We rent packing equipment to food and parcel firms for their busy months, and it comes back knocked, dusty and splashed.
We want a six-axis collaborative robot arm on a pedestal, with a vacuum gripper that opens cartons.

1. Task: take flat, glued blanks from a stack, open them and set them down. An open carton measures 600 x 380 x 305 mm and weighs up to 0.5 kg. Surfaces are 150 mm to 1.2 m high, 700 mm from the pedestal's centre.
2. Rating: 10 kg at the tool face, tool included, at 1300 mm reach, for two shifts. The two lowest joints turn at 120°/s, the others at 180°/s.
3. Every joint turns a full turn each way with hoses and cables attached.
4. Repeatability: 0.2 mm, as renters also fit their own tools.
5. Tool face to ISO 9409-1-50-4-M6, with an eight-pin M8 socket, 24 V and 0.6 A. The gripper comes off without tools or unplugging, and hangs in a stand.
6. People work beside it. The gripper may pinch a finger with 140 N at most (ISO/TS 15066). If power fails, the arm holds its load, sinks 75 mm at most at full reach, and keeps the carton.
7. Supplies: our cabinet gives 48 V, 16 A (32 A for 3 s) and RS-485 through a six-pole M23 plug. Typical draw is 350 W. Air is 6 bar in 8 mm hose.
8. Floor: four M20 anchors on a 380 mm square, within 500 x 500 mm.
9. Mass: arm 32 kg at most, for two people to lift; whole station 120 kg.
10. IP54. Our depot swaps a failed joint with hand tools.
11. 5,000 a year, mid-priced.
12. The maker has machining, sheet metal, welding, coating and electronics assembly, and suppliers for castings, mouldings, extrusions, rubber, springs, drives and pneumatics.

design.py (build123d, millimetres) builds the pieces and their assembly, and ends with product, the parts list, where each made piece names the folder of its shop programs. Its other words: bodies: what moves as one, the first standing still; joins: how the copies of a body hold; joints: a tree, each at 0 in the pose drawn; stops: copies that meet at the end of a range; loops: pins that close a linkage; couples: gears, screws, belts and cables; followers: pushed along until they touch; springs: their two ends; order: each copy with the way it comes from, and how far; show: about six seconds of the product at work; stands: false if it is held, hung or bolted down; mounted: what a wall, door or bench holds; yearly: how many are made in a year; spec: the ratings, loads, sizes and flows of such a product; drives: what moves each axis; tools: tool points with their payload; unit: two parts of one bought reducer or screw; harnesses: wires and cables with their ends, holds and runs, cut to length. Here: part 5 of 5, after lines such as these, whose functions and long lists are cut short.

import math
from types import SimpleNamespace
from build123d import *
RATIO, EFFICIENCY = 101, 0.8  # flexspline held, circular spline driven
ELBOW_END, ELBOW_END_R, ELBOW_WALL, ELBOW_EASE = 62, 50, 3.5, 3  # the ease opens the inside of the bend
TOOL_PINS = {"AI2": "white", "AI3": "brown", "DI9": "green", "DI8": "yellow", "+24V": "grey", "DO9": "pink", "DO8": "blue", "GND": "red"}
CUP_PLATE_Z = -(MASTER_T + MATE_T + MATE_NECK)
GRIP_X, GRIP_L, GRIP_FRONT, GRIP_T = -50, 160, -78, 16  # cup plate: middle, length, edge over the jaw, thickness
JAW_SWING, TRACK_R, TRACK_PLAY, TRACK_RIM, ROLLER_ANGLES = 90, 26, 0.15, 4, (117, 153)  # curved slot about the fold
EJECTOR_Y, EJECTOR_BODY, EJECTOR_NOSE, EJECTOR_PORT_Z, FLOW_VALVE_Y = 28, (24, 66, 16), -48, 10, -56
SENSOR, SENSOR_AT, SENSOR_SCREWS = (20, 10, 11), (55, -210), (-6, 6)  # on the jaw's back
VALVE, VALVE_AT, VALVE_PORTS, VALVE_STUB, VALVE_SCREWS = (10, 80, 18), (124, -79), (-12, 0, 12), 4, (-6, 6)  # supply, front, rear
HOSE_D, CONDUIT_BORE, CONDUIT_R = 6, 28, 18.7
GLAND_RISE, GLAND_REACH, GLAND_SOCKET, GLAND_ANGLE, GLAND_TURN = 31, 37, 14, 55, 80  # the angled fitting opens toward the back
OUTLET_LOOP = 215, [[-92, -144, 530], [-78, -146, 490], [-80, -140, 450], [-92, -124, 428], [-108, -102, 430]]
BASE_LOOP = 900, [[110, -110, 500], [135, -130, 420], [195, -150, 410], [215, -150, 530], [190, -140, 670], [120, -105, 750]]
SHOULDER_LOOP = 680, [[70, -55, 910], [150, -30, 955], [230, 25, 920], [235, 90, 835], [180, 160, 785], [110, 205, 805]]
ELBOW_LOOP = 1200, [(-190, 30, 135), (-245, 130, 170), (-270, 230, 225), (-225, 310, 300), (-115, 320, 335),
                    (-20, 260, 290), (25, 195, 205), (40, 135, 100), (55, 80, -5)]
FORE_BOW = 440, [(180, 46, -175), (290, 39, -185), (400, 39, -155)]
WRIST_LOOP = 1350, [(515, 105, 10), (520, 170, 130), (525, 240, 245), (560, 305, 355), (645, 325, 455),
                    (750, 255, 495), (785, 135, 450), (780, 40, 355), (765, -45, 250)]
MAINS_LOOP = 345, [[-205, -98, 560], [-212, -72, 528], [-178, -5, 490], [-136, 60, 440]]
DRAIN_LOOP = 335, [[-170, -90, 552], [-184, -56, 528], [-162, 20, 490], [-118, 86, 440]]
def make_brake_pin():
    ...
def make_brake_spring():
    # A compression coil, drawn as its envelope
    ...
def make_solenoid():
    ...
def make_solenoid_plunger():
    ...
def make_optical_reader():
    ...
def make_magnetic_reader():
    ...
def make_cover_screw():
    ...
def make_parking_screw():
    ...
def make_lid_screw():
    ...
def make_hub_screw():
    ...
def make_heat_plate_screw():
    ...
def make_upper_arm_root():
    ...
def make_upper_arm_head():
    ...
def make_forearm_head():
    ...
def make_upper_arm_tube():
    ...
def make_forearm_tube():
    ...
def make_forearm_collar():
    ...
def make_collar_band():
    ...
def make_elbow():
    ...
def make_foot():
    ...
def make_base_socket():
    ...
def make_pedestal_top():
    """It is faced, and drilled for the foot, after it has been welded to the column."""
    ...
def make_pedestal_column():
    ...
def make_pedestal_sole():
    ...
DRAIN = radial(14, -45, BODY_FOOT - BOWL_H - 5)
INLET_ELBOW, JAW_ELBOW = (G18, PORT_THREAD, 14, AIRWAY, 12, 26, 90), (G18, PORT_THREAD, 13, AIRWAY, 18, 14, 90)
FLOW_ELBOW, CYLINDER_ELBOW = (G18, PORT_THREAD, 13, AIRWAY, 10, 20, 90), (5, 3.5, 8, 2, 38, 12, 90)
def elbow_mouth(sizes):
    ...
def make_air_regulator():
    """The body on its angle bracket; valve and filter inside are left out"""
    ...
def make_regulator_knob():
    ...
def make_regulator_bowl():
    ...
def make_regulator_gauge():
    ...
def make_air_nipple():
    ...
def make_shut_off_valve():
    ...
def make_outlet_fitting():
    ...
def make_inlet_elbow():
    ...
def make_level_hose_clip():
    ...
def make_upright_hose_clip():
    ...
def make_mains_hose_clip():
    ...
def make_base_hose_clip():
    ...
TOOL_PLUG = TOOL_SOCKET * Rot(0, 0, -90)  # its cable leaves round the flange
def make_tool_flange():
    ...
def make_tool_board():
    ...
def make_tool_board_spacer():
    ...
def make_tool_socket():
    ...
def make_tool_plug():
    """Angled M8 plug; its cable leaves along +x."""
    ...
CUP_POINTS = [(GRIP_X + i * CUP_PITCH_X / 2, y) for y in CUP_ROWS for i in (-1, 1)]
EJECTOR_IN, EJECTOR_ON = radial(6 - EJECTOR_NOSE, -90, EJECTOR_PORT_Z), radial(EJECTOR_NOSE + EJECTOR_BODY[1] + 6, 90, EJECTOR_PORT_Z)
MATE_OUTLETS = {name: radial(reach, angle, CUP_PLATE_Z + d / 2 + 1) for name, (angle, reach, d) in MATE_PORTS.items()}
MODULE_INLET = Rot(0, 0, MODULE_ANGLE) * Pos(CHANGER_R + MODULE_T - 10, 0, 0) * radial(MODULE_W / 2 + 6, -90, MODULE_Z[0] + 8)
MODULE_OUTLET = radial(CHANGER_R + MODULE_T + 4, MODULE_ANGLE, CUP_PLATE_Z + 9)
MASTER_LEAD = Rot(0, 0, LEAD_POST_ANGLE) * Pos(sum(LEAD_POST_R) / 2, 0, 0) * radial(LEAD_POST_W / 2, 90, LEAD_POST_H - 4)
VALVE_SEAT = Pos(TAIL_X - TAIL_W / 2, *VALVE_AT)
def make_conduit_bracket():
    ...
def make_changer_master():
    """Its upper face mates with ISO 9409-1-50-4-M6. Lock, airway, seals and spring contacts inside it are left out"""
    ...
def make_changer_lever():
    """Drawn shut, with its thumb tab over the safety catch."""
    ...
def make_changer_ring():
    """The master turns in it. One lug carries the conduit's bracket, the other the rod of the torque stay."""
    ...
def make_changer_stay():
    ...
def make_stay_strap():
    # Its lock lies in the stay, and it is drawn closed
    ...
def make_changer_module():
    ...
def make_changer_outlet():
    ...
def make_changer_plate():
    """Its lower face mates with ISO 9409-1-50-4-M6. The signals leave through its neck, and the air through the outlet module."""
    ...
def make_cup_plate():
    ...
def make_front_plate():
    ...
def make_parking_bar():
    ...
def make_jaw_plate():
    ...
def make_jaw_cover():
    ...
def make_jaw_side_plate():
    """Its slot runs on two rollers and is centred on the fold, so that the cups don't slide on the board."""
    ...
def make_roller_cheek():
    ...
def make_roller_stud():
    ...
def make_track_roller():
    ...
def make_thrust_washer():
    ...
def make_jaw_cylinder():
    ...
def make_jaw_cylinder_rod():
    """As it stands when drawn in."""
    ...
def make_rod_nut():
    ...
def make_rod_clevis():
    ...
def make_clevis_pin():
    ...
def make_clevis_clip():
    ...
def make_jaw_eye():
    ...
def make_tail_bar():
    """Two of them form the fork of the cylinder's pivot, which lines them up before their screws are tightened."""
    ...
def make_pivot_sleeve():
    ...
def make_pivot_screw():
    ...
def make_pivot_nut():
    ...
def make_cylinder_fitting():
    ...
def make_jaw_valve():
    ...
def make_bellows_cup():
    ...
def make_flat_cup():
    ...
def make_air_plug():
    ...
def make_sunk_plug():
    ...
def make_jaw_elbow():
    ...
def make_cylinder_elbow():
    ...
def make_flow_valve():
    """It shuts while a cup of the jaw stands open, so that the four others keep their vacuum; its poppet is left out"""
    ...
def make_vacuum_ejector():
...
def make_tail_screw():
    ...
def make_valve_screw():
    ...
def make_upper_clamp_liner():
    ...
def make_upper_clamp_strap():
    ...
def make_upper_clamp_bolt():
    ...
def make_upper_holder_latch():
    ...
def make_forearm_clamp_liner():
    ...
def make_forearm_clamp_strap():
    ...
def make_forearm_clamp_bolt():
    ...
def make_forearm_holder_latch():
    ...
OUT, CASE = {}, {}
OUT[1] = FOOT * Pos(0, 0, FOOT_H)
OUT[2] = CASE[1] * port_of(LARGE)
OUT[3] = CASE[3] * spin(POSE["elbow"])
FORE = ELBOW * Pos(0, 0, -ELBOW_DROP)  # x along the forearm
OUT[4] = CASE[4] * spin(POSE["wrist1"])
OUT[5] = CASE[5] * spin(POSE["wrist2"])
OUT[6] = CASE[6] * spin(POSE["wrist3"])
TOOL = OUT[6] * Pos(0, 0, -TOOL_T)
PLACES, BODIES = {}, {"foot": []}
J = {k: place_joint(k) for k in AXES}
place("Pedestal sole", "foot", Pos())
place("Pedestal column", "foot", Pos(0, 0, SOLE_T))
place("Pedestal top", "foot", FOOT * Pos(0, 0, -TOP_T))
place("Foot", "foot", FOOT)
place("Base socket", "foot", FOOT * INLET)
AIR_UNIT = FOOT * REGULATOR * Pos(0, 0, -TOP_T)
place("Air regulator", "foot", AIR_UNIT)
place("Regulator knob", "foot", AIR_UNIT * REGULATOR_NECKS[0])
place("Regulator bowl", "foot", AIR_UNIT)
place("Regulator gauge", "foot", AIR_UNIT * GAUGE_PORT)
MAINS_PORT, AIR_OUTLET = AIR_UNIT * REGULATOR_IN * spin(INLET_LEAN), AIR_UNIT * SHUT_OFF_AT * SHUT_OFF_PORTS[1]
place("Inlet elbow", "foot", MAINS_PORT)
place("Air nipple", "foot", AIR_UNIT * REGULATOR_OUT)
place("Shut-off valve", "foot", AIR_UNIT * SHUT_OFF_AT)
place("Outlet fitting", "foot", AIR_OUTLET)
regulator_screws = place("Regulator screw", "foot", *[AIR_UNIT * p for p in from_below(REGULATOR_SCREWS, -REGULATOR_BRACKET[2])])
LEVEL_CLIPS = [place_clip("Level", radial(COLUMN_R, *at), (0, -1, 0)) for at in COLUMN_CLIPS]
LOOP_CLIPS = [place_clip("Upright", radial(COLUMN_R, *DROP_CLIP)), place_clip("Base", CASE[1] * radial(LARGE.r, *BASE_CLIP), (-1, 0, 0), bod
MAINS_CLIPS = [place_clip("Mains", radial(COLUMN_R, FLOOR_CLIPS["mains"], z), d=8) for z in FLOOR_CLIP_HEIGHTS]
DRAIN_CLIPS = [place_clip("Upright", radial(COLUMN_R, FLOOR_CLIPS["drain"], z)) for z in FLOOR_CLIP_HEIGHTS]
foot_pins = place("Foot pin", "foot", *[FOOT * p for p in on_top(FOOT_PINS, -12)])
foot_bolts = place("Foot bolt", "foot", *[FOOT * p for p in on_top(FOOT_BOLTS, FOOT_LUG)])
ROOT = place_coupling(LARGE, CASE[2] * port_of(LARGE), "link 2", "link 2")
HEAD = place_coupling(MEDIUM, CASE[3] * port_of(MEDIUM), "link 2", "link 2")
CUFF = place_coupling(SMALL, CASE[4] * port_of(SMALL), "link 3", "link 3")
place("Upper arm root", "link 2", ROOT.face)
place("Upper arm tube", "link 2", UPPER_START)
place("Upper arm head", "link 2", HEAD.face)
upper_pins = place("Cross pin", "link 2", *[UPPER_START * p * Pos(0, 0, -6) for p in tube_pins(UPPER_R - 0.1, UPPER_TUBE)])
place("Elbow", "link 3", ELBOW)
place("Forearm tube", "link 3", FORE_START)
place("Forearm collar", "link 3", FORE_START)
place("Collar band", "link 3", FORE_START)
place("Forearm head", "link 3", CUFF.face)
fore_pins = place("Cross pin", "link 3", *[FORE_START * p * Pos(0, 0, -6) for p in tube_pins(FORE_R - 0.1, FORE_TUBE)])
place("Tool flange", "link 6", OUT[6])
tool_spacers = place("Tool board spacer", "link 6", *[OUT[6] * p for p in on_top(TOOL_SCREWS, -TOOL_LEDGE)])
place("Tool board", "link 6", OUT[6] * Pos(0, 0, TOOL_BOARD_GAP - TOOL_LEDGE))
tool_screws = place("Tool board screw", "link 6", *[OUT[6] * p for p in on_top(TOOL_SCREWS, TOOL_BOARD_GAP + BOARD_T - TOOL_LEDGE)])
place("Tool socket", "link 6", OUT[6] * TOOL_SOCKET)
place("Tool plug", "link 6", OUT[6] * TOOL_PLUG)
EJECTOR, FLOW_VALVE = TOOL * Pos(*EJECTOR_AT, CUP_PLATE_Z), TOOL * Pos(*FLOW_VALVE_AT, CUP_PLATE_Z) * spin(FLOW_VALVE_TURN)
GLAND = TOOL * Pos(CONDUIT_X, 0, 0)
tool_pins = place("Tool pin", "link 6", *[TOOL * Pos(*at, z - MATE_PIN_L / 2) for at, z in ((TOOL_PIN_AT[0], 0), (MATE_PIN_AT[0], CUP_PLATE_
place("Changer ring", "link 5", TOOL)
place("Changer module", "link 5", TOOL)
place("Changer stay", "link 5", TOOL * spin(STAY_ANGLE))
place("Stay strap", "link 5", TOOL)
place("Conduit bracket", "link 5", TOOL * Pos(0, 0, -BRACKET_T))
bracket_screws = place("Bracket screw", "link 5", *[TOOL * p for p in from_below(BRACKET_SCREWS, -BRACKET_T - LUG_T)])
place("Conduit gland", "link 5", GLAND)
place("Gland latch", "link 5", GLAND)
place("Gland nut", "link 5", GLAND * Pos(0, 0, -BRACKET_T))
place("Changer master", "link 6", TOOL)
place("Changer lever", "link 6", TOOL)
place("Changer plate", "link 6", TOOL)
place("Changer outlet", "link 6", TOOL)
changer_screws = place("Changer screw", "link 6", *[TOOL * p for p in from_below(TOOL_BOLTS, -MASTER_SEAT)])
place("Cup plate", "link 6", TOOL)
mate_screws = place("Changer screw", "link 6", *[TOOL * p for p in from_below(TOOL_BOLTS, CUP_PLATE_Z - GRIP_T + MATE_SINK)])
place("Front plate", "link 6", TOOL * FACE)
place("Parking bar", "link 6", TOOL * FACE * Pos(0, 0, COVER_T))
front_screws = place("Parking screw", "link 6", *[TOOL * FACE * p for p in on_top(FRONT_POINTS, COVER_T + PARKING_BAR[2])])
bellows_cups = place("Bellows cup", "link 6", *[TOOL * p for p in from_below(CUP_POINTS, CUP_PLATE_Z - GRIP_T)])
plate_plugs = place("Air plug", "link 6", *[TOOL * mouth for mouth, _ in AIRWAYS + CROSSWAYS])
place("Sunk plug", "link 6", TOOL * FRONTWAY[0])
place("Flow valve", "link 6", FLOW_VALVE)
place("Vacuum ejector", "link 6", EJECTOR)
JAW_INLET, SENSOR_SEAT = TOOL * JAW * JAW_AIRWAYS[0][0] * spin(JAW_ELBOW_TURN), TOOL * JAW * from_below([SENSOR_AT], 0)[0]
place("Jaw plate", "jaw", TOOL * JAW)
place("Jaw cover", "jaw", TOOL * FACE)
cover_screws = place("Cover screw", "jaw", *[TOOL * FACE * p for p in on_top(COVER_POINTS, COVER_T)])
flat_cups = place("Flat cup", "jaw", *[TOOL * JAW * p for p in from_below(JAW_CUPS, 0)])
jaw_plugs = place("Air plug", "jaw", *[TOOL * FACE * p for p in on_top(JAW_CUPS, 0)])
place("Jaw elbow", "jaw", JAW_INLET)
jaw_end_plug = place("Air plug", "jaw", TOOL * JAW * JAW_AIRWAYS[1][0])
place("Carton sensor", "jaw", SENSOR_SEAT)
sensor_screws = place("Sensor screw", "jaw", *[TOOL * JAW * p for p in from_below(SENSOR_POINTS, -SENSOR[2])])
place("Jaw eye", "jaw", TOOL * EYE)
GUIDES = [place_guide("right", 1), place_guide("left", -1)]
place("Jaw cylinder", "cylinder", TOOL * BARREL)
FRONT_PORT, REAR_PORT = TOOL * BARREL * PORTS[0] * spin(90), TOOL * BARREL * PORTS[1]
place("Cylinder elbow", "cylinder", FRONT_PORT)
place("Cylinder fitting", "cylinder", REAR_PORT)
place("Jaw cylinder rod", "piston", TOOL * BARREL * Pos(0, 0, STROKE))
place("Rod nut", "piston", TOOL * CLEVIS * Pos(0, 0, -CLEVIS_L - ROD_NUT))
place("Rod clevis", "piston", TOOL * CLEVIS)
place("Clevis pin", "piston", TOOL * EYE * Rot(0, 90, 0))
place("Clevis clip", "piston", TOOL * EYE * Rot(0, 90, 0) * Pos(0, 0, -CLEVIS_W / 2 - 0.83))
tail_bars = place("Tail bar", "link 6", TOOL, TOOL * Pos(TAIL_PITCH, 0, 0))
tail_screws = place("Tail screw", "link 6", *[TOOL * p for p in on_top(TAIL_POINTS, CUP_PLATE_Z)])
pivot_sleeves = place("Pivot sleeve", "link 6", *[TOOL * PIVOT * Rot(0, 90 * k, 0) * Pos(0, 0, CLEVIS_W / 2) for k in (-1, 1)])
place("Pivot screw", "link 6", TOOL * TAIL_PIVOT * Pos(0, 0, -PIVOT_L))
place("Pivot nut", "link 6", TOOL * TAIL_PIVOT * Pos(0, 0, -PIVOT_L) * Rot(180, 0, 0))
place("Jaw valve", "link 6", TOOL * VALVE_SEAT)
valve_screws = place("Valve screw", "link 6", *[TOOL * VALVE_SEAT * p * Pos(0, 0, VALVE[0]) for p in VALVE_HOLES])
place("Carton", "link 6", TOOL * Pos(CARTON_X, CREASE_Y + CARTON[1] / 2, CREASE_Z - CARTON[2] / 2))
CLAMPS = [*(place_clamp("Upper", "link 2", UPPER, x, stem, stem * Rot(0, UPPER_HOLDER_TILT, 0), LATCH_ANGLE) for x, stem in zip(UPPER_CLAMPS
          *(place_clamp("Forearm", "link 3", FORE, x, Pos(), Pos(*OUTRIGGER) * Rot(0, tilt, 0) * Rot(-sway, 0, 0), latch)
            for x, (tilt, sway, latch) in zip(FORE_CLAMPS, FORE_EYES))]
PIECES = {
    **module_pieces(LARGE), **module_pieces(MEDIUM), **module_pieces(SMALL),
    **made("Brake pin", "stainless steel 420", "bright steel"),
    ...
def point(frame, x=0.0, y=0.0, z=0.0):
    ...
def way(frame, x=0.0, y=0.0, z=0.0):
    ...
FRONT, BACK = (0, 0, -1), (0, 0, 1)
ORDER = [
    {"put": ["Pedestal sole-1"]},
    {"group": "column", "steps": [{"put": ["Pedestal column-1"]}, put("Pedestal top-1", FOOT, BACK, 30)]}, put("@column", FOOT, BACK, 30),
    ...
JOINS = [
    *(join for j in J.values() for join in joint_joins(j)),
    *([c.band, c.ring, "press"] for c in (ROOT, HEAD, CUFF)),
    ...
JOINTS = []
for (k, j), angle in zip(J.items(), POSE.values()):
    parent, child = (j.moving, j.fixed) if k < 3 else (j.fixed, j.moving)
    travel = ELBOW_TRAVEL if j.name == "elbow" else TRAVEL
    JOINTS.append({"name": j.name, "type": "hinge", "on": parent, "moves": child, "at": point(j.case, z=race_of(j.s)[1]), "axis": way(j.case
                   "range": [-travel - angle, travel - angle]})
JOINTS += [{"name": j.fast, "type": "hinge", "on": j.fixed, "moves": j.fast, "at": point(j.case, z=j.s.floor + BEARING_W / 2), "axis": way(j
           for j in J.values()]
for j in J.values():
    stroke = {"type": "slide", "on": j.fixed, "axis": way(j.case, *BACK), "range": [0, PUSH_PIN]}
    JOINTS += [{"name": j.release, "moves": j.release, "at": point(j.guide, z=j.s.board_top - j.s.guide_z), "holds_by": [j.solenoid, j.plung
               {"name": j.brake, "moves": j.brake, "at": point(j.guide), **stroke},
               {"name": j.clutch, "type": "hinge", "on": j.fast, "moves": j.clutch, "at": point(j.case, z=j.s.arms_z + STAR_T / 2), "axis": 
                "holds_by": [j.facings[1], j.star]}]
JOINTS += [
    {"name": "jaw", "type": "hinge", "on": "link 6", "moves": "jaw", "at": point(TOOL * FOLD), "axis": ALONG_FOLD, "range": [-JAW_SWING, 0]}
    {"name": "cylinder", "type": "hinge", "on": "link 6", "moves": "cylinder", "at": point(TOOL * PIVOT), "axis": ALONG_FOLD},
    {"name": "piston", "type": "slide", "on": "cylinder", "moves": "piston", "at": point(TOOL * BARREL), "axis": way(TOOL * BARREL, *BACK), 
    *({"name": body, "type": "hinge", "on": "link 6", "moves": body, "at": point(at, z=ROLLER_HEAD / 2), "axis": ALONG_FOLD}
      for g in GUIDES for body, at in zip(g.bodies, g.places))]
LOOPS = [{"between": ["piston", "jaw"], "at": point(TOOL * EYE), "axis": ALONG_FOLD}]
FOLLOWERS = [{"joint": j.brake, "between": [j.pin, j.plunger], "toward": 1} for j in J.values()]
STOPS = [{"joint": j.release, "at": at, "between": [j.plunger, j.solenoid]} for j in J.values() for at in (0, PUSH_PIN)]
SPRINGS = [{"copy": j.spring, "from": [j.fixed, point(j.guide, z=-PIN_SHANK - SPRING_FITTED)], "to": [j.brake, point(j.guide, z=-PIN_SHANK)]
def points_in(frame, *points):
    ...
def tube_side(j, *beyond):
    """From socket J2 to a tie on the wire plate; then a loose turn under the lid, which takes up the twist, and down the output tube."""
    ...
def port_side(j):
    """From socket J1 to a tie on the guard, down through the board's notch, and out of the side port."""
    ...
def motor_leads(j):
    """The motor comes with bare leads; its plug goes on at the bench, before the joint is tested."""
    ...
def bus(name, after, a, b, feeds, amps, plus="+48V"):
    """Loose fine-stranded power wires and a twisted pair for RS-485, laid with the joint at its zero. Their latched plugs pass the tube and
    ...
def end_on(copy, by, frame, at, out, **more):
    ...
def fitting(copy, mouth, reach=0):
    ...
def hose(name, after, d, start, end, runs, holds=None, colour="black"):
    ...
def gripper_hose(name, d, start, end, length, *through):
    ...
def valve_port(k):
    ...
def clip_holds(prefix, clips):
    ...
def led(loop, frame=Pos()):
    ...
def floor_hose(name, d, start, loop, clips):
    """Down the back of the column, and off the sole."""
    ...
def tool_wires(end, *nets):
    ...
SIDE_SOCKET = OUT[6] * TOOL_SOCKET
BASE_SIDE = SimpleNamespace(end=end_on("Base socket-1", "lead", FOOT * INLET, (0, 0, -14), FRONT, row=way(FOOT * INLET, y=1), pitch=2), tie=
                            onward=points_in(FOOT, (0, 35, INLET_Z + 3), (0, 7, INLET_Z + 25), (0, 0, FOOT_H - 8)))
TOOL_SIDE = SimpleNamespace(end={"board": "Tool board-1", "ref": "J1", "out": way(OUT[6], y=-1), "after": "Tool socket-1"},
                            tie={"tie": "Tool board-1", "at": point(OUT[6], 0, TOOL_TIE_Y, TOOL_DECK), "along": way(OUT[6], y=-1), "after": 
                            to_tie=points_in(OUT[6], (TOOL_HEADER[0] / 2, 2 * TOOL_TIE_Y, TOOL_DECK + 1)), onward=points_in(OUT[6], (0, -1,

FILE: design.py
HARNESSES = [
    *(motor_leads(j) for j in J.values()),
    bus("base", "@base", BASE_SIDE, tube_side(J[1]), 4, 16),
    bus("shoulder", "@shoulder", port_side(J[1]), tube_side(J[2]), 4, 16),
    bus("upper arm", "@elbow", port_side(J[2]), port_side(J[3]), 4, 16),
    bus("forearm", "@wrist 1", tube_side(J[3], *points_in(FORE, (0, 0, 48), (12, 0, 15), (ELBOW_END, 0, 0))), port_side(J[4]), 1, 6, "+48V_FUSED>+48V"),
    bus("wrist 1", "@wrist 2", tube_side(J[4]), port_side(J[5]), 1, 6),
    bus("wrist 2", "@wrist 3", tube_side(J[5]), port_side(J[6]), 1, 3.2),
    bus("wrist 3", "@tool flange", tube_side(J[6]), TOOL_SIDE, 1, 0.4),
    {"name": "tool socket leads", "after": "Tool socket-1",
     "ends": {"socket": end_on("Tool socket-1", "lead", SIDE_SOCKET, (0, 0, -6), FRONT, row=way(TOOL, x=1), pitch=0.9),
              "board": {"board": "Tool board-1", "ref": "J2", "fitted_in_place": True}},
     "runs": [["socket", 22, "board"]],
     "wires": [[net, f"socket.{k}", f"board.{k}", f"AWG26 PTFE {colour}", 0.6 if k > 4 else 0.01] for k, (net, colour) in enumerate(TOOL_PINS.items(), 1)]},
    {"name": "tool cable", "after": "Tool plug-1",
     "ends": {"plug": end_on("Tool socket-1", "M8 8", OUT[6] * TOOL_PLUG, (20, 0, 17), BACK, drawn="Tool plug-1", exit=way(OUT[6] * TOOL_PLUG, x=1)),
              "changer": end_on("Changer master-1", "lead", TOOL * MASTER_LEAD, (0, 0, 0), BACK, row=way(TOOL * MASTER_LEAD, y=1), pitch=0.8)},
     "runs": [{"via": ["plug", 45, *points_in(TOOL, (32, 52, 18), (38, 39, 15)), "changer"], "cover": "sleeve"}],
     "wires": [[net, f"plug.{k}", f"changer.{k}", f"AWG28 {colour}", 0.2] for k, (net, colour) in enumerate(TOOL_PINS.items(), 1)]},
    {"name": "valve leads", "after": valve_screws[0],
     "ends": {"changer": end_on("Changer plate-1", "lead", TOOL * MATE_OUTLETS["valves"], (0, 0, 0), BACK, row=way(TOOL * MATE_OUTLETS["valves"], y=1), pitch=0.8),
              "ejector": end_on("Vacuum ejector-1", "lead", EJECTOR, (EJECTOR_BODY[0] / 2, 13, 7), (1, 0, 0)),
              "valve": end_on("Jaw valve-1", "lead", TOOL * VALVE_SEAT, (-VALVE[0] / 2, 8 - VALVE[1] / 2, VALVE[2] / 2), BACK)},
     "holds": {"fork": {"by": "tape", "on": "Cup plate-1", "at": point(TOOL, -34, 52, CUP_PLATE_Z + 2.2), "along": way(TOOL, x=-1)}},
     "runs": [{"via": ["changer", 38, point(TOOL, -15, 49, -53), "fork"], "cover": "sleeve"},
              {"via": ["fork", 57, *points_in(TOOL, (-52, 51, -54.5), (-72, 43, -51)), "ejector"], "cover": "sleeve"},
              {"via": ["fork", 88, *points_in(TOOL, (-52, 54, -54.5), (-70, 61, -48), (-78, 80, -48)), "valve"], "cover": "sleeve"}],
     "wires": [*tool_wires("ejector", "+24V", "DO8", "GND", "DI8"), *tool_wires("valve", "+24V", "DO9", "DO8")]},
    {"name": "sensor lead", "after": valve_screws[0],
     "ends": {"changer": end_on("Changer plate-1", "lead", TOOL * MATE_OUTLETS["sensor"], (0, 0, 0), BACK),
              "sensor": end_on("Carton sensor-1", "lead", SENSOR_SEAT, (SENSOR[0] / 2, 0, SENSOR[2] - 2), (1, 0, 0))},
     "holds": {"tie": {"tie": "Jaw elbow-1", "at": point(TOOL, 39, -63, -181), "along": way(TOOL, z=-1)}},
     "runs": [{"via": ["changer", 226, *points_in(TOOL, (58, -5, -62), (86, -18, -86), (112, -42, -108), (102, -52, -136), (68, -55, -150), (45, -59, -164)), "tie",
                       47, point(TOOL, 33, -57, -204), "sensor"], "cover": "sleeve"}],
     "wires": tool_wires("sensor", "+24V", "GND", "DI9")},
    gripper_hose("ejector supply", HOSE_D, fitting("Changer outlet-1", TOOL * MODULE_OUTLET), fitting("Vacuum ejector-1", EJECTOR * EJECTOR_IN), 69, (-74, -55, -48), (-94, -44, -47)),
    gripper_hose("valve supply", 4, valve_port(0), fitting("Vacuum ejector-1", EJECTOR * EJECTOR_ON), 76, (-86, 98, -47)),
    gripper_hose("front hose", 4, valve_port(1), fitting("Cylinder elbow-1", FRONT_PORT * elbow_mouth(CYLINDER_ELBOW)), 100, (-72, 112, -44), (-54, 78, -45)),
    gripper_hose("rear hose", 4, valve_port(2), fitting("Cylinder fitting-1", REAR_PORT, 16), 95, (-78, 137, -42), (-52, 128, -42)),
    gripper_hose("jaw hose", 8, fitting("Flow valve-1", FLOW_VALVE * elbow_mouth(FLOW_ELBOW)), fitting("Jaw elbow-1", JAW_INLET * elbow_mouth(JAW_ELBOW)), 200,
                 (53, -30, -51), (81, -29, -77), (77, -45, -112), (54, -60, -141)),
    floor_hose("mains", 8, fitting("Inlet elbow-1", MAINS_PORT * elbow_mouth(INLET_ELBOW)), MAINS_LOOP, MAINS_CLIPS),
    floor_hose("drain", HOSE_D, fitting("Regulator bowl-1", AIR_UNIT * DRAIN), DRAIN_LOOP, DRAIN_CLIPS),
    hose("dress pack", CLAMPS[-1].bolt, HOSE_D, fitting("Outlet fitting-1", AIR_OUTLET, 18), fitting("Changer module-1", TOOL * MODULE_INLET),
         [["start", *led(OUTLET_LOOP), "h1", 192, "h2", 197, "h3", 197, "h4", 135, "b1", *led(BASE_LOOP), "b2", *led(SHOULDER_LOOP), "c1"],
          {"via": ["c1", 372, "c2", *led(ELBOW_LOOP, FORE), "c3", *led(FORE_BOW, FORE), "c4", *led(WRIST_LOOP, FORE), "gland"], "cover": f"conduit {CONDUIT_BORE}"},
          ["gland", 108, *points_in(GLAND, (1, 8, 24), (0, 0, 4), (1, -1, -12), (14, -4, -27)), "end"]],
         {**clip_holds("h", LEVEL_CLIPS), **clip_holds("b", LOOP_CLIPS),
          **{f"c{k}": {"by": c.holder[-1], "at": point(c.eye), "along": way(c.eye, z=1 if k > 1 else -1)} for k, c in enumerate(CLAMPS, 1)},
          "gland": {"by": "Conduit gland-1", "at": point(GLAND * GLAND_MOUTH, z=-GLAND_SOCKET / 2), "along": way(GLAND * GLAND_MOUTH, z=-1)}})]

def copies(piece, name):
    return [location * piece for location in PLACES[name]]


if __name__ == "__main__":
    assembly = Compound(children=[
        *copies(make_large_coupling_screw(), "Large coupling screw"),  # Large coupling screw
        *copies(make_large_alignment_screw(), "Large alignment screw"),  # Large alignment screw
        *copies(make_large_slide_ring(), "Large slide ring"),  # Large slide ring
        *copies(make_large_sealing_band(), "Large sealing band"),  # Large sealing band
        *copies(make_large_housing(), "Large housing"),  # Large housing
        *copies(make_large_output_flange(), "Large output flange"),  # Large output flange
        *copies(make_large_output_tube(), "Large output tube"),  # Large output tube
        *copies(make_large_flange_screw(), "Large flange screw"),  # Large flange screw
        *copies(make_large_circular_spline(), "Large circular spline"),  # Large circular spline
        *copies(make_large_main_bearing_ring(), "Large main bearing ring"),  # Large main bearing ring
        *copies(make_large_crossed_rollers(), "Large crossed rollers"),  # Large crossed rollers
        *copies(make_large_lip_seal(), "Large lip seal"),  # Large lip seal
        *copies(make_large_flexspline(), "Large flexspline"),  # Large flexspline
        *copies(make_large_wave_generator(), "Large wave generator"),  # Large wave generator
        *copies(make_large_gear_screw(), "Large gear screw"),  # Large gear screw
        *copies(make_large_grease_shield(), "Large grease shield"),  # Large grease shield
        *copies(make_large_stator(), "Large stator"),  # Large stator
        *copies(make_large_windings(), "Large windings"),  # Large windings
        *copies(make_large_rotor(), "Large rotor"),  # Large rotor
        *copies(make_large_motor_shaft(), "Large motor shaft"),  # Large motor shaft
        *copies(make_large_front_bearing_inner_ring(), "Large front bearing inner ring"),  # Large front bearing inner ring
        *copies(make_large_front_bearing_outer_ring(), "Large front bearing outer ring"),  # Large front bearing outer ring
        *copies(make_large_preload_washer(), "Large preload washer"),  # Large preload washer
        *copies(make_large_rear_bearing_inner_ring(), "Large rear bearing inner ring"),  # Large rear bearing inner ring
        *copies(make_large_rear_bearing_outer_ring(), "Large rear bearing outer ring"),  # Large rear bearing outer ring
        *copies(make_large_tube_bearing_inner_ring(), "Large tube bearing inner ring"),  # Large tube bearing inner ring
        *copies(make_large_tube_bearing_outer_ring(), "Large tube bearing outer ring"),  # Large tube bearing outer ring
        *copies(make_large_friction_ring(), "Large friction ring"),  # Large friction ring
        *copies(make_large_brake_star(), "Large brake star"),  # Large brake star
        *copies(make_brake_spring(), "Brake spring"),  # Brake spring
        *copies(make_brake_pin(), "Brake pin"),  # Brake pin
        *copies(make_solenoid(), "Solenoid"),  # Solenoid
        *copies(make_solenoid_plunger(), "Solenoid plunger"),  # Solenoid plunger
        *copies(make_large_code_disc(), "Large code disc"),  # Large code disc
        *copies(make_optical_reader(), "Optical reader"),  # Optical reader
        *copies(make_magnetic_reader(), "Magnetic reader"),  # Magnetic reader
        *copies(make_large_magnet_ring(), "Large magnet ring"),  # Large magnet ring
        *copies(make_hub_screw(), "Hub screw"),  # Hub screw
        *copies(make_large_drive_board(), "Large drive board"),  # Large drive board
        *copies(make_board_spacer(), "Board spacer"),  # Board spacer
        *copies(make_plate_spacer(), "Plate spacer"),  # Plate spacer
        *copies(make_large_heat_plate(), "Large heat plate"),  # Large heat plate
        *copies(make_large_shaft_seal(), "Large shaft seal"),  # Large shaft seal
        *copies(make_large_clutch_washer(), "Large clutch washer"),  # Large clutch washer
        *copies(make_large_clutch_spring(), "Large clutch spring"),  # Large clutch spring
        *copies(make_large_retaining_ring(), "Large retaining ring"),  # Large retaining ring
        *copies(make_large_thermal_pad(), "Large thermal pad"),  # Large thermal pad
        *copies(make_large_wire_plate(), "Large wire plate"),  # Large wire plate
        *copies(make_heat_plate_screw(), "Heat plate screw"),  # Heat plate screw
        *copies(make_large_grommet(), "Large grommet"),  # Large grommet
        *copies(make_grommet(), "Grommet"),  # Grommet
        *copies(make_large_lid_spacer(), "Large lid spacer"),  # Large lid spacer
        *copies(make_large_lid_gasket(), "Large lid gasket"),  # Large lid gasket
        *copies(make_large_lid(), "Large lid"),  # Large lid
        *copies(make_lid_screw(), "Lid screw"),  # Lid screw
        *copies(make_medium_coupling_screw(), "Medium coupling screw"),  # Medium coupling screw
        *copies(make_medium_alignment_screw(), "Medium alignment screw"),  # Medium alignment screw
        *copies(make_medium_slide_ring(), "Medium slide ring"),  # Medium slide ring
        *copies(make_medium_sealing_band(), "Medium sealing band"),  # Medium sealing band
        *copies(make_medium_housing(), "Medium housing"),  # Medium housing
        *copies(make_medium_output_flange(), "Medium output flange"),  # Medium output flange
        *copies(make_medium_output_tube(), "Medium output tube"),  # Medium output tube
        *copies(make_medium_flange_screw(), "Medium flange screw"),  # Medium flange screw
        *copies(make_medium_circular_spline(), "Medium circular spline"),  # Medium circular spline
        *copies(make_medium_main_bearing_ring(), "Medium main bearing ring"),  # Medium main bearing ring
        *copies(make_medium_crossed_rollers(), "Medium crossed rollers"),  # Medium crossed rollers
        *copies(make_medium_lip_seal(), "Medium lip seal"),  # Medium lip seal
        *copies(make_medium_flexspline(), "Medium flexspline"),  # Medium flexspline
        *copies(make_medium_wave_generator(), "Medium wave generator"),  # Medium wave generator
        *copies(make_medium_gear_screw(), "Medium gear screw"),  # Medium gear screw
        *copies(make_medium_grease_shield(), "Medium grease shield"),  # Medium grease shield
        *copies(make_medium_stator(), "Medium stator"),  # Medium stator
        *copies(make_medium_windings(), "Medium windings"),  # Medium windings
        *copies(make_medium_rotor(), "Medium rotor"),  # Medium rotor
        *copies(make_medium_motor_shaft(), "Medium motor shaft"),  # Medium motor shaft
        *copies(make_medium_front_bearing_inner_ring(), "Medium front bearing inner ring"),  # Medium front bearing inner ring
        *copies(make_medium_front_bearing_outer_ring(), "Medium front bearing outer ring"),  # Medium front bearing outer ring
        *copies(make_medium_preload_washer(), "Medium preload washer"),  # Medium preload washer
        *copies(make_medium_rear_bearing_inner_ring(), "Medium rear bearing inner ring"),  # Medium rear bearing inner ring
        *copies(make_medium_rear_bearing_outer_ring(), "Medium rear bearing outer ring"),  # Medium rear bearing outer ring
        *copies(make_medium_tube_bearing_inner_ring(), "Medium tube bearing inner ring"),  # Medium tube bearing inner ring
        *copies(make_medium_tube_bearing_outer_ring(), "Medium tube bearing outer ring"),  # Medium tube bearing outer ring
        *copies(make_medium_friction_ring(), "Medium friction ring"),  # Medium friction ring
        *copies(make_medium_brake_star(), "Medium brake star"),  # Medium brake star
        *copies(make_medium_code_disc(), "Medium code disc"),  # Medium code disc
        *copies(make_medium_magnet_ring(), "Medium magnet ring"),  # Medium magnet ring
        *copies(make_medium_drive_board(), "Medium drive board"),  # Medium drive board
        *copies(make_medium_heat_plate(), "Medium heat plate"),  # Medium heat plate
        *copies(make_medium_shaft_seal(), "Medium shaft seal"),  # Medium shaft seal
        *copies(make_medium_clutch_washer(), "Medium clutch washer"),  # Medium clutch washer
        *copies(make_medium_clutch_spring(), "Medium clutch spring"),  # Medium clutch spring
        *copies(make_medium_retaining_ring(), "Medium retaining ring"),  # Medium retaining ring
        *copies(make_medium_thermal_pad(), "Medium thermal pad"),  # Medium thermal pad
        *copies(make_medium_wire_plate(), "Medium wire plate"),  # Medium wire plate
        *copies(make_medium_lid_spacer(), "Medium lid spacer"),  # Medium lid spacer
        *copies(make_medium_lid_gasket(), "Medium lid gasket"),  # Medium lid gasket
        *copies(make_medium_lid(), "Medium lid"),  # Medium lid
        *copies(make_small_coupling_screw(), "Small coupling screw"),  # Small coupling screw
        *copies(make_small_alignment_screw(), "Small alignment screw"),  # Small alignment screw
        *copies(make_small_slide_ring(), "Small slide ring"),  # Small slide ring
        *copies(make_small_sealing_band(), "Small sealing band"),  # Small sealing band
        *copies(make_small_housing(), "Small housing"),  # Small housing
        *copies(make_small_output_flange(), "Small output flange"),  # Small output flange
        *copies(make_small_output_tube(), "Small output tube"),  # Small output tube
        *copies(make_small_flange_screw(), "Small flange screw"),  # Small flange screw
        *copies(make_small_circular_spline(), "Small circular spline"),  # Small circular spline
        *copies(make_small_main_bearing_ring(), "Small main bearing ring"),  # Small main bearing ring
        *copies(make_small_crossed_rollers(), "Small crossed rollers"),  # Small crossed rollers
        *copies(make_small_lip_seal(), "Small lip seal"),  # Small lip seal
        *copies(make_small_flexspline(), "Small flexspline"),  # Small flexspline
        *copies(make_small_wave_generator(), "Small wave generator"),  # Small wave generator
        *copies(make_small_gear_screw(), "Small gear screw"),  # Small gear screw
        *copies(make_small_grease_shield(), "Small grease shield"),  # Small grease shield
        *copies(make_small_stator(), "Small stator"),  # Small stator
        *copies(make_small_windings(), "Small windings"),  # Small windings
        *copies(make_small_rotor(), "Small rotor"),  # Small rotor
        *copies(make_small_motor_shaft(), "Small motor shaft"),  # Small motor shaft
        *copies(make_small_front_bearing_inner_ring(), "Small front bearing inner ring"),  # Small front bearing inner ring
        *copies(make_small_front_bearing_outer_ring(), "Small front bearing outer ring"),  # Small front bearing outer ring
        *copies(make_small_preload_washer(), "Small preload washer"),  # Small preload washer
        *copies(make_small_rear_bearing_inner_ring(), "Small rear bearing inner ring"),  # Small rear bearing inner ring
        *copies(make_small_rear_bearing_outer_ring(), "Small rear bearing outer ring"),  # Small rear bearing outer ring
        *copies(make_small_tube_bearing_inner_ring(), "Small tube bearing inner ring"),  # Small tube bearing inner ring
        *copies(make_small_tube_bearing_outer_ring(), "Small tube bearing outer ring"),  # Small tube bearing outer ring
        *copies(make_small_friction_ring(), "Small friction ring"),  # Small friction ring
        *copies(make_small_brake_star(), "Small brake star"),  # Small brake star
        *copies(make_small_code_disc(), "Small code disc"),  # Small code disc
        *copies(make_small_magnet_ring(), "Small magnet ring"),  # Small magnet ring
        *copies(make_small_drive_board(), "Small drive board"),  # Small drive board
        *copies(make_small_heat_plate(), "Small heat plate"),  # Small heat plate
        *copies(make_small_shaft_seal(), "Small shaft seal"),  # Small shaft seal
        *copies(make_small_clutch_washer(), "Small clutch washer"),  # Small clutch washer
        *copies(make_small_clutch_spring(), "Small clutch spring"),  # Small clutch spring
        *copies(make_small_retaining_ring(), "Small retaining ring"),  # Small retaining ring
        *copies(make_small_thermal_pad(), "Small thermal pad"),  # Small thermal pad
        *copies(make_small_wire_plate(), "Small wire plate"),  # Small wire plate
        *copies(make_small_lid_spacer(), "Small lid spacer"),  # Small lid spacer
        *copies(make_small_lid_gasket(), "Small lid gasket"),  # Small lid gasket
        *copies(make_small_lid(), "Small lid"),  # Small lid
        *copies(make_pedestal_sole(), "Pedestal sole"),  # Pedestal sole
        *copies(make_pedestal_column(), "Pedestal column"),  # Pedestal column
        *copies(make_pedestal_top(), "Pedestal top"),  # Pedestal top
        *copies(make_foot(), "Foot"),  # Foot
        *copies(make_base_socket(), "Base socket"),  # Base socket
        *copies(make_air_regulator(), "Air regulator"),  # Air regulator
        *copies(make_regulator_knob(), "Regulator knob"),  # Regulator knob
        *copies(make_regulator_bowl(), "Regulator bowl"),  # Regulator bowl
        *copies(make_regulator_gauge(), "Regulator gauge"),  # Regulator gauge
        *copies(make_inlet_elbow(), "Inlet elbow"),  # Inlet elbow
        *copies(make_air_nipple(), "Air nipple"),  # Air nipple
        *copies(make_shut_off_valve(), "Shut-off valve"),  # Shut-off valve
        *copies(make_outlet_fitting(), "Outlet fitting"),  # Outlet fitting
        *copies(make_level_hose_clip(), "Level hose clip"),  # Level hose clip
        *copies(make_upright_hose_clip(), "Upright hose clip"),  # Upright hose clip
        *copies(make_mains_hose_clip(), "Mains hose clip"),  # Mains hose clip
        *copies(make_base_hose_clip(), "Base hose clip"),  # Base hose clip
        *copies(make_regulator_screw(), "Regulator screw"),  # Regulator screw
        *copies(make_foot_pin(), "Foot pin"),  # Foot pin
        *copies(make_foot_bolt(), "Foot bolt"),  # Foot bolt
        *copies(make_upper_arm_root(), "Upper arm root"),  # Upper arm root
        *copies(make_upper_arm_tube(), "Upper arm tube"),  # Upper arm tube
        *copies(make_upper_arm_head(), "Upper arm head"),  # Upper arm head
        *copies(make_cross_pin(), "Cross pin"),  # Cross pin
        *copies(make_elbow(), "Elbow"),  # Elbow
        *copies(make_forearm_tube(), "Forearm tube"),  # Forearm tube
        *copies(make_forearm_collar(), "Forearm collar"),  # Forearm collar
        *copies(make_collar_band(), "Collar band"),  # Collar band
        *copies(make_forearm_head(), "Forearm head"),  # Forearm head
        *copies(make_tool_flange(), "Tool flange"),  # Tool flange
        *copies(make_tool_board_spacer(), "Tool board spacer"),  # Tool board spacer
        *copies(make_tool_board(), "Tool board"),  # Tool board
        *copies(make_tool_board_screw(), "Tool board screw"),  # Tool board screw
        *copies(make_tool_socket(), "Tool socket"),  # Tool socket
        *copies(make_tool_plug(), "Tool plug"),  # Tool plug
        *copies(make_tool_pin(), "Tool pin"),  # Tool pin
        *copies(make_conduit_bracket(), "Conduit bracket"),  # Conduit bracket
        *copies(make_conduit_gland(), "Conduit gland"),  # Conduit gland
        *copies(make_gland_latch(), "Gland latch"),  # Gland latch
        *copies(make_gland_nut(), "Gland nut"),  # Gland nut
        *copies(make_bracket_screw(), "Bracket screw"),  # Bracket screw
        *copies(make_changer_master(), "Changer master"),  # Changer master
        *copies(make_changer_lever(), "Changer lever"),  # Changer lever
        *copies(make_changer_ring(), "Changer ring"),  # Changer ring
        *copies(make_changer_stay(), "Changer stay"),  # Changer stay
        *copies(make_stay_strap(), "Stay strap"),  # Stay strap
        *copies(make_changer_module(), "Changer module"),  # Changer module
        *copies(make_changer_plate(), "Changer plate"),  # Changer plate
        *copies(make_changer_outlet(), "Changer outlet"),  # Changer outlet
        *copies(make_changer_screw(), "Changer screw"),  # Changer screw
        *copies(make_cup_plate(), "Cup plate"),  # Cup plate
        *copies(make_front_plate(), "Front plate"),  # Front plate
        *copies(make_parking_bar(), "Parking bar"),  # Parking bar
        *copies(make_parking_screw(), "Parking screw"),  # Parking screw
        *copies(make_cover_screw(), "Cover screw"),  # Cover screw
        *copies(make_jaw_plate(), "Jaw plate"),  # Jaw plate
        *copies(make_jaw_cover(), "Jaw cover"),  # Jaw cover
        *copies(make_carton_sensor(), "Carton sensor"),  # Carton sensor
        *copies(make_sensor_screw(), "Sensor screw"),  # Sensor screw
        *copies(make_jaw_screw(), "Jaw screw"),  # Jaw screw
        *copies(make_jaw_side_plate(), "Jaw side plate"),  # Jaw side plate
        *copies(make_roller_cheek(), "Roller cheek"),  # Roller cheek
        *copies(make_cheek_screw(), "Cheek screw"),  # Cheek screw
        *copies(make_roller_stud(), "Roller stud"),  # Roller stud
        *copies(make_track_roller(), "Track roller"),  # Track roller
        *copies(make_thrust_washer(), "Thrust washer"),  # Thrust washer
        *copies(make_jaw_eye(), "Jaw eye"),  # Jaw eye
        *copies(make_jaw_cylinder(), "Jaw cylinder"),  # Jaw cylinder
        *copies(make_jaw_cylinder_rod(), "Jaw cylinder rod"),  # Jaw cylinder rod
        *copies(make_rod_nut(), "Rod nut"),  # Rod nut
        *copies(make_rod_clevis(), "Rod clevis"),  # Rod clevis
        *copies(make_clevis_pin(), "Clevis pin"),  # Clevis pin
        *copies(make_clevis_clip(), "Clevis clip"),  # Clevis clip
        *copies(make_cylinder_fitting(), "Cylinder fitting"),  # Cylinder fitting
        *copies(make_cylinder_elbow(), "Cylinder elbow"),  # Cylinder elbow
        *copies(make_tail_bar(), "Tail bar"),  # Tail bar
        *copies(make_tail_screw(), "Tail screw"),  # Tail screw
        *copies(make_pivot_sleeve(), "Pivot sleeve"),  # Pivot sleeve
        *copies(make_pivot_screw(), "Pivot screw"),  # Pivot screw
        *copies(make_pivot_nut(), "Pivot nut"),  # Pivot nut
        *copies(make_jaw_valve(), "Jaw valve"),  # Jaw valve
        *copies(make_valve_screw(), "Valve screw"),  # Valve screw
        *copies(make_flow_valve(), "Flow valve"),  # Flow valve
        *copies(make_bellows_cup(), "Bellows cup"),  # Bellows cup
        *copies(make_flat_cup(), "Flat cup"),  # Flat cup
        *copies(make_air_plug(), "Air plug"),  # Air plug
        *copies(make_sunk_plug(), "Sunk plug"),  # Sunk plug
        *copies(make_jaw_elbow(), "Jaw elbow"),  # Jaw elbow
        *copies(make_vacuum_ejector(), "Vacuum ejector"),  # Vacuum ejector
        *copies(make_carton(), "Carton"),  # Carton
        *copies(make_upper_clamp_liner(), "Upper clamp liner"),  # Upper clamp liner
        *copies(make_upper_clamp_strap(), "Upper clamp strap"),  # Upper clamp strap
        *copies(make_upper_clamp_bolt(), "Upper clamp bolt"),  # Upper clamp bolt
        *copies(make_upper_conduit_holder(), "Upper conduit holder"),  # Upper conduit holder
        *copies(make_upper_holder_latch(), "Upper holder latch"),  # Upper holder latch
        *copies(make_forearm_clamp_liner(), "Forearm clamp liner"),  # Forearm clamp liner
        *copies(make_forearm_clamp_strap(), "Forearm clamp strap"),  # Forearm clamp strap
        *copies(make_forearm_clamp_bolt(), "Forearm clamp bolt"),  # Forearm clamp bolt
        *copies(make_forearm_conduit_holder(), "Forearm conduit holder"),  # Forearm conduit holder
        *copies(make_forearm_holder_eye(), "Forearm holder eye"),  # Forearm holder eye
        *copies(make_forearm_holder_latch(), "Forearm holder latch"),  # Forearm holder latch
    ])

product = {
    "name": "Six-axis collaborative robot arm, 10 kg, with carton gripper and pedestal",
    "yearly": 5000,
    "pieces": PIECES,
    "bodies": BODIES,
    "joins": JOINS,
    "joints": JOINTS,
    "loops": LOOPS,
    "stops": STOPS,
    "followers": FOLLOWERS,
    "springs": SPRINGS,
    "couples": [{"follows": j.fast, "drive": j.name, "ratio": -RATIO if k < 3 else RATIO, "between": [j.cam, j.spline], "unit": True} for k, j in J.items()],
    "drives": [*({"joint": j.name, "by": [j.stator, j.rotor], "rated": j.s.rated, "peak": j.s.peak, "speed": j.s.speed, "brake": True} for j in J.values()),
               {"joint": "jaw", "by": ["Jaw cylinder-1", "Jaw cylinder rod-1"], "rated": 1.6, "peak": 2.3, "speed": 120}],
    "tools": [{"on": "Tool flange-1", "at": point(TOOL), "payload_kg": 10}],
    "harnesses": HARNESSES,
    "order": ORDER,
    "show": [{"move": {"base": -60, "shoulder": -105, "elbow": 42, "wrist 1": -24.2, "wrist 2": 0, "wrist 3": 0, "jaw": -JAW_SWING}, "seconds": 1.3},
             {"move": {"shoulder": -80, "elbow": 20, "wrist 1": -21.2}, "seconds": 0.6},
             {"move": {"jaw": 0}, "seconds": 1.1},
             {"move": {"base": 120, "shoulder": -38, "elbow": 5, "wrist 1": 5.8, "wrist 2": 15, "wrist 3": -25}, "seconds": 1.6},
             {"move": {"base": 300, "shoulder": -80, "elbow": 20, "wrist 1": -21.2, "wrist 2": 0, "wrist 3": 30}, "seconds": 1.6},
             {"move": {"base": 0, "shoulder": 0, "elbow": 0, "wrist 1": 0, "wrist 2": 0, "wrist 3": 0}, "seconds": 2.6}],
    "stands": False,
    "mounted": ["Pedestal sole-1"],
    # Mass: the arm's 28.9 kg, and an estimated 72 kg of pedestal and 5 kg of gripper, dress pack and carton.
    "spec": {"grams": 28900 + 72000 + 5000, "volts": 48, "watts": 350, "ip": 54, "mates": [["Tool flange-1", "PCD 50"], ["Foot-1", "PCD 170"]],
             "flows": [{"of": "air", "bar": 0.8, "in": point(TOOL, *CUP_POINTS[1], CUP_PLATE_Z - GRIP_T - 8), "out": point(EJECTOR * EJECTOR_IN, z=-2), "bore": 4}]},
}
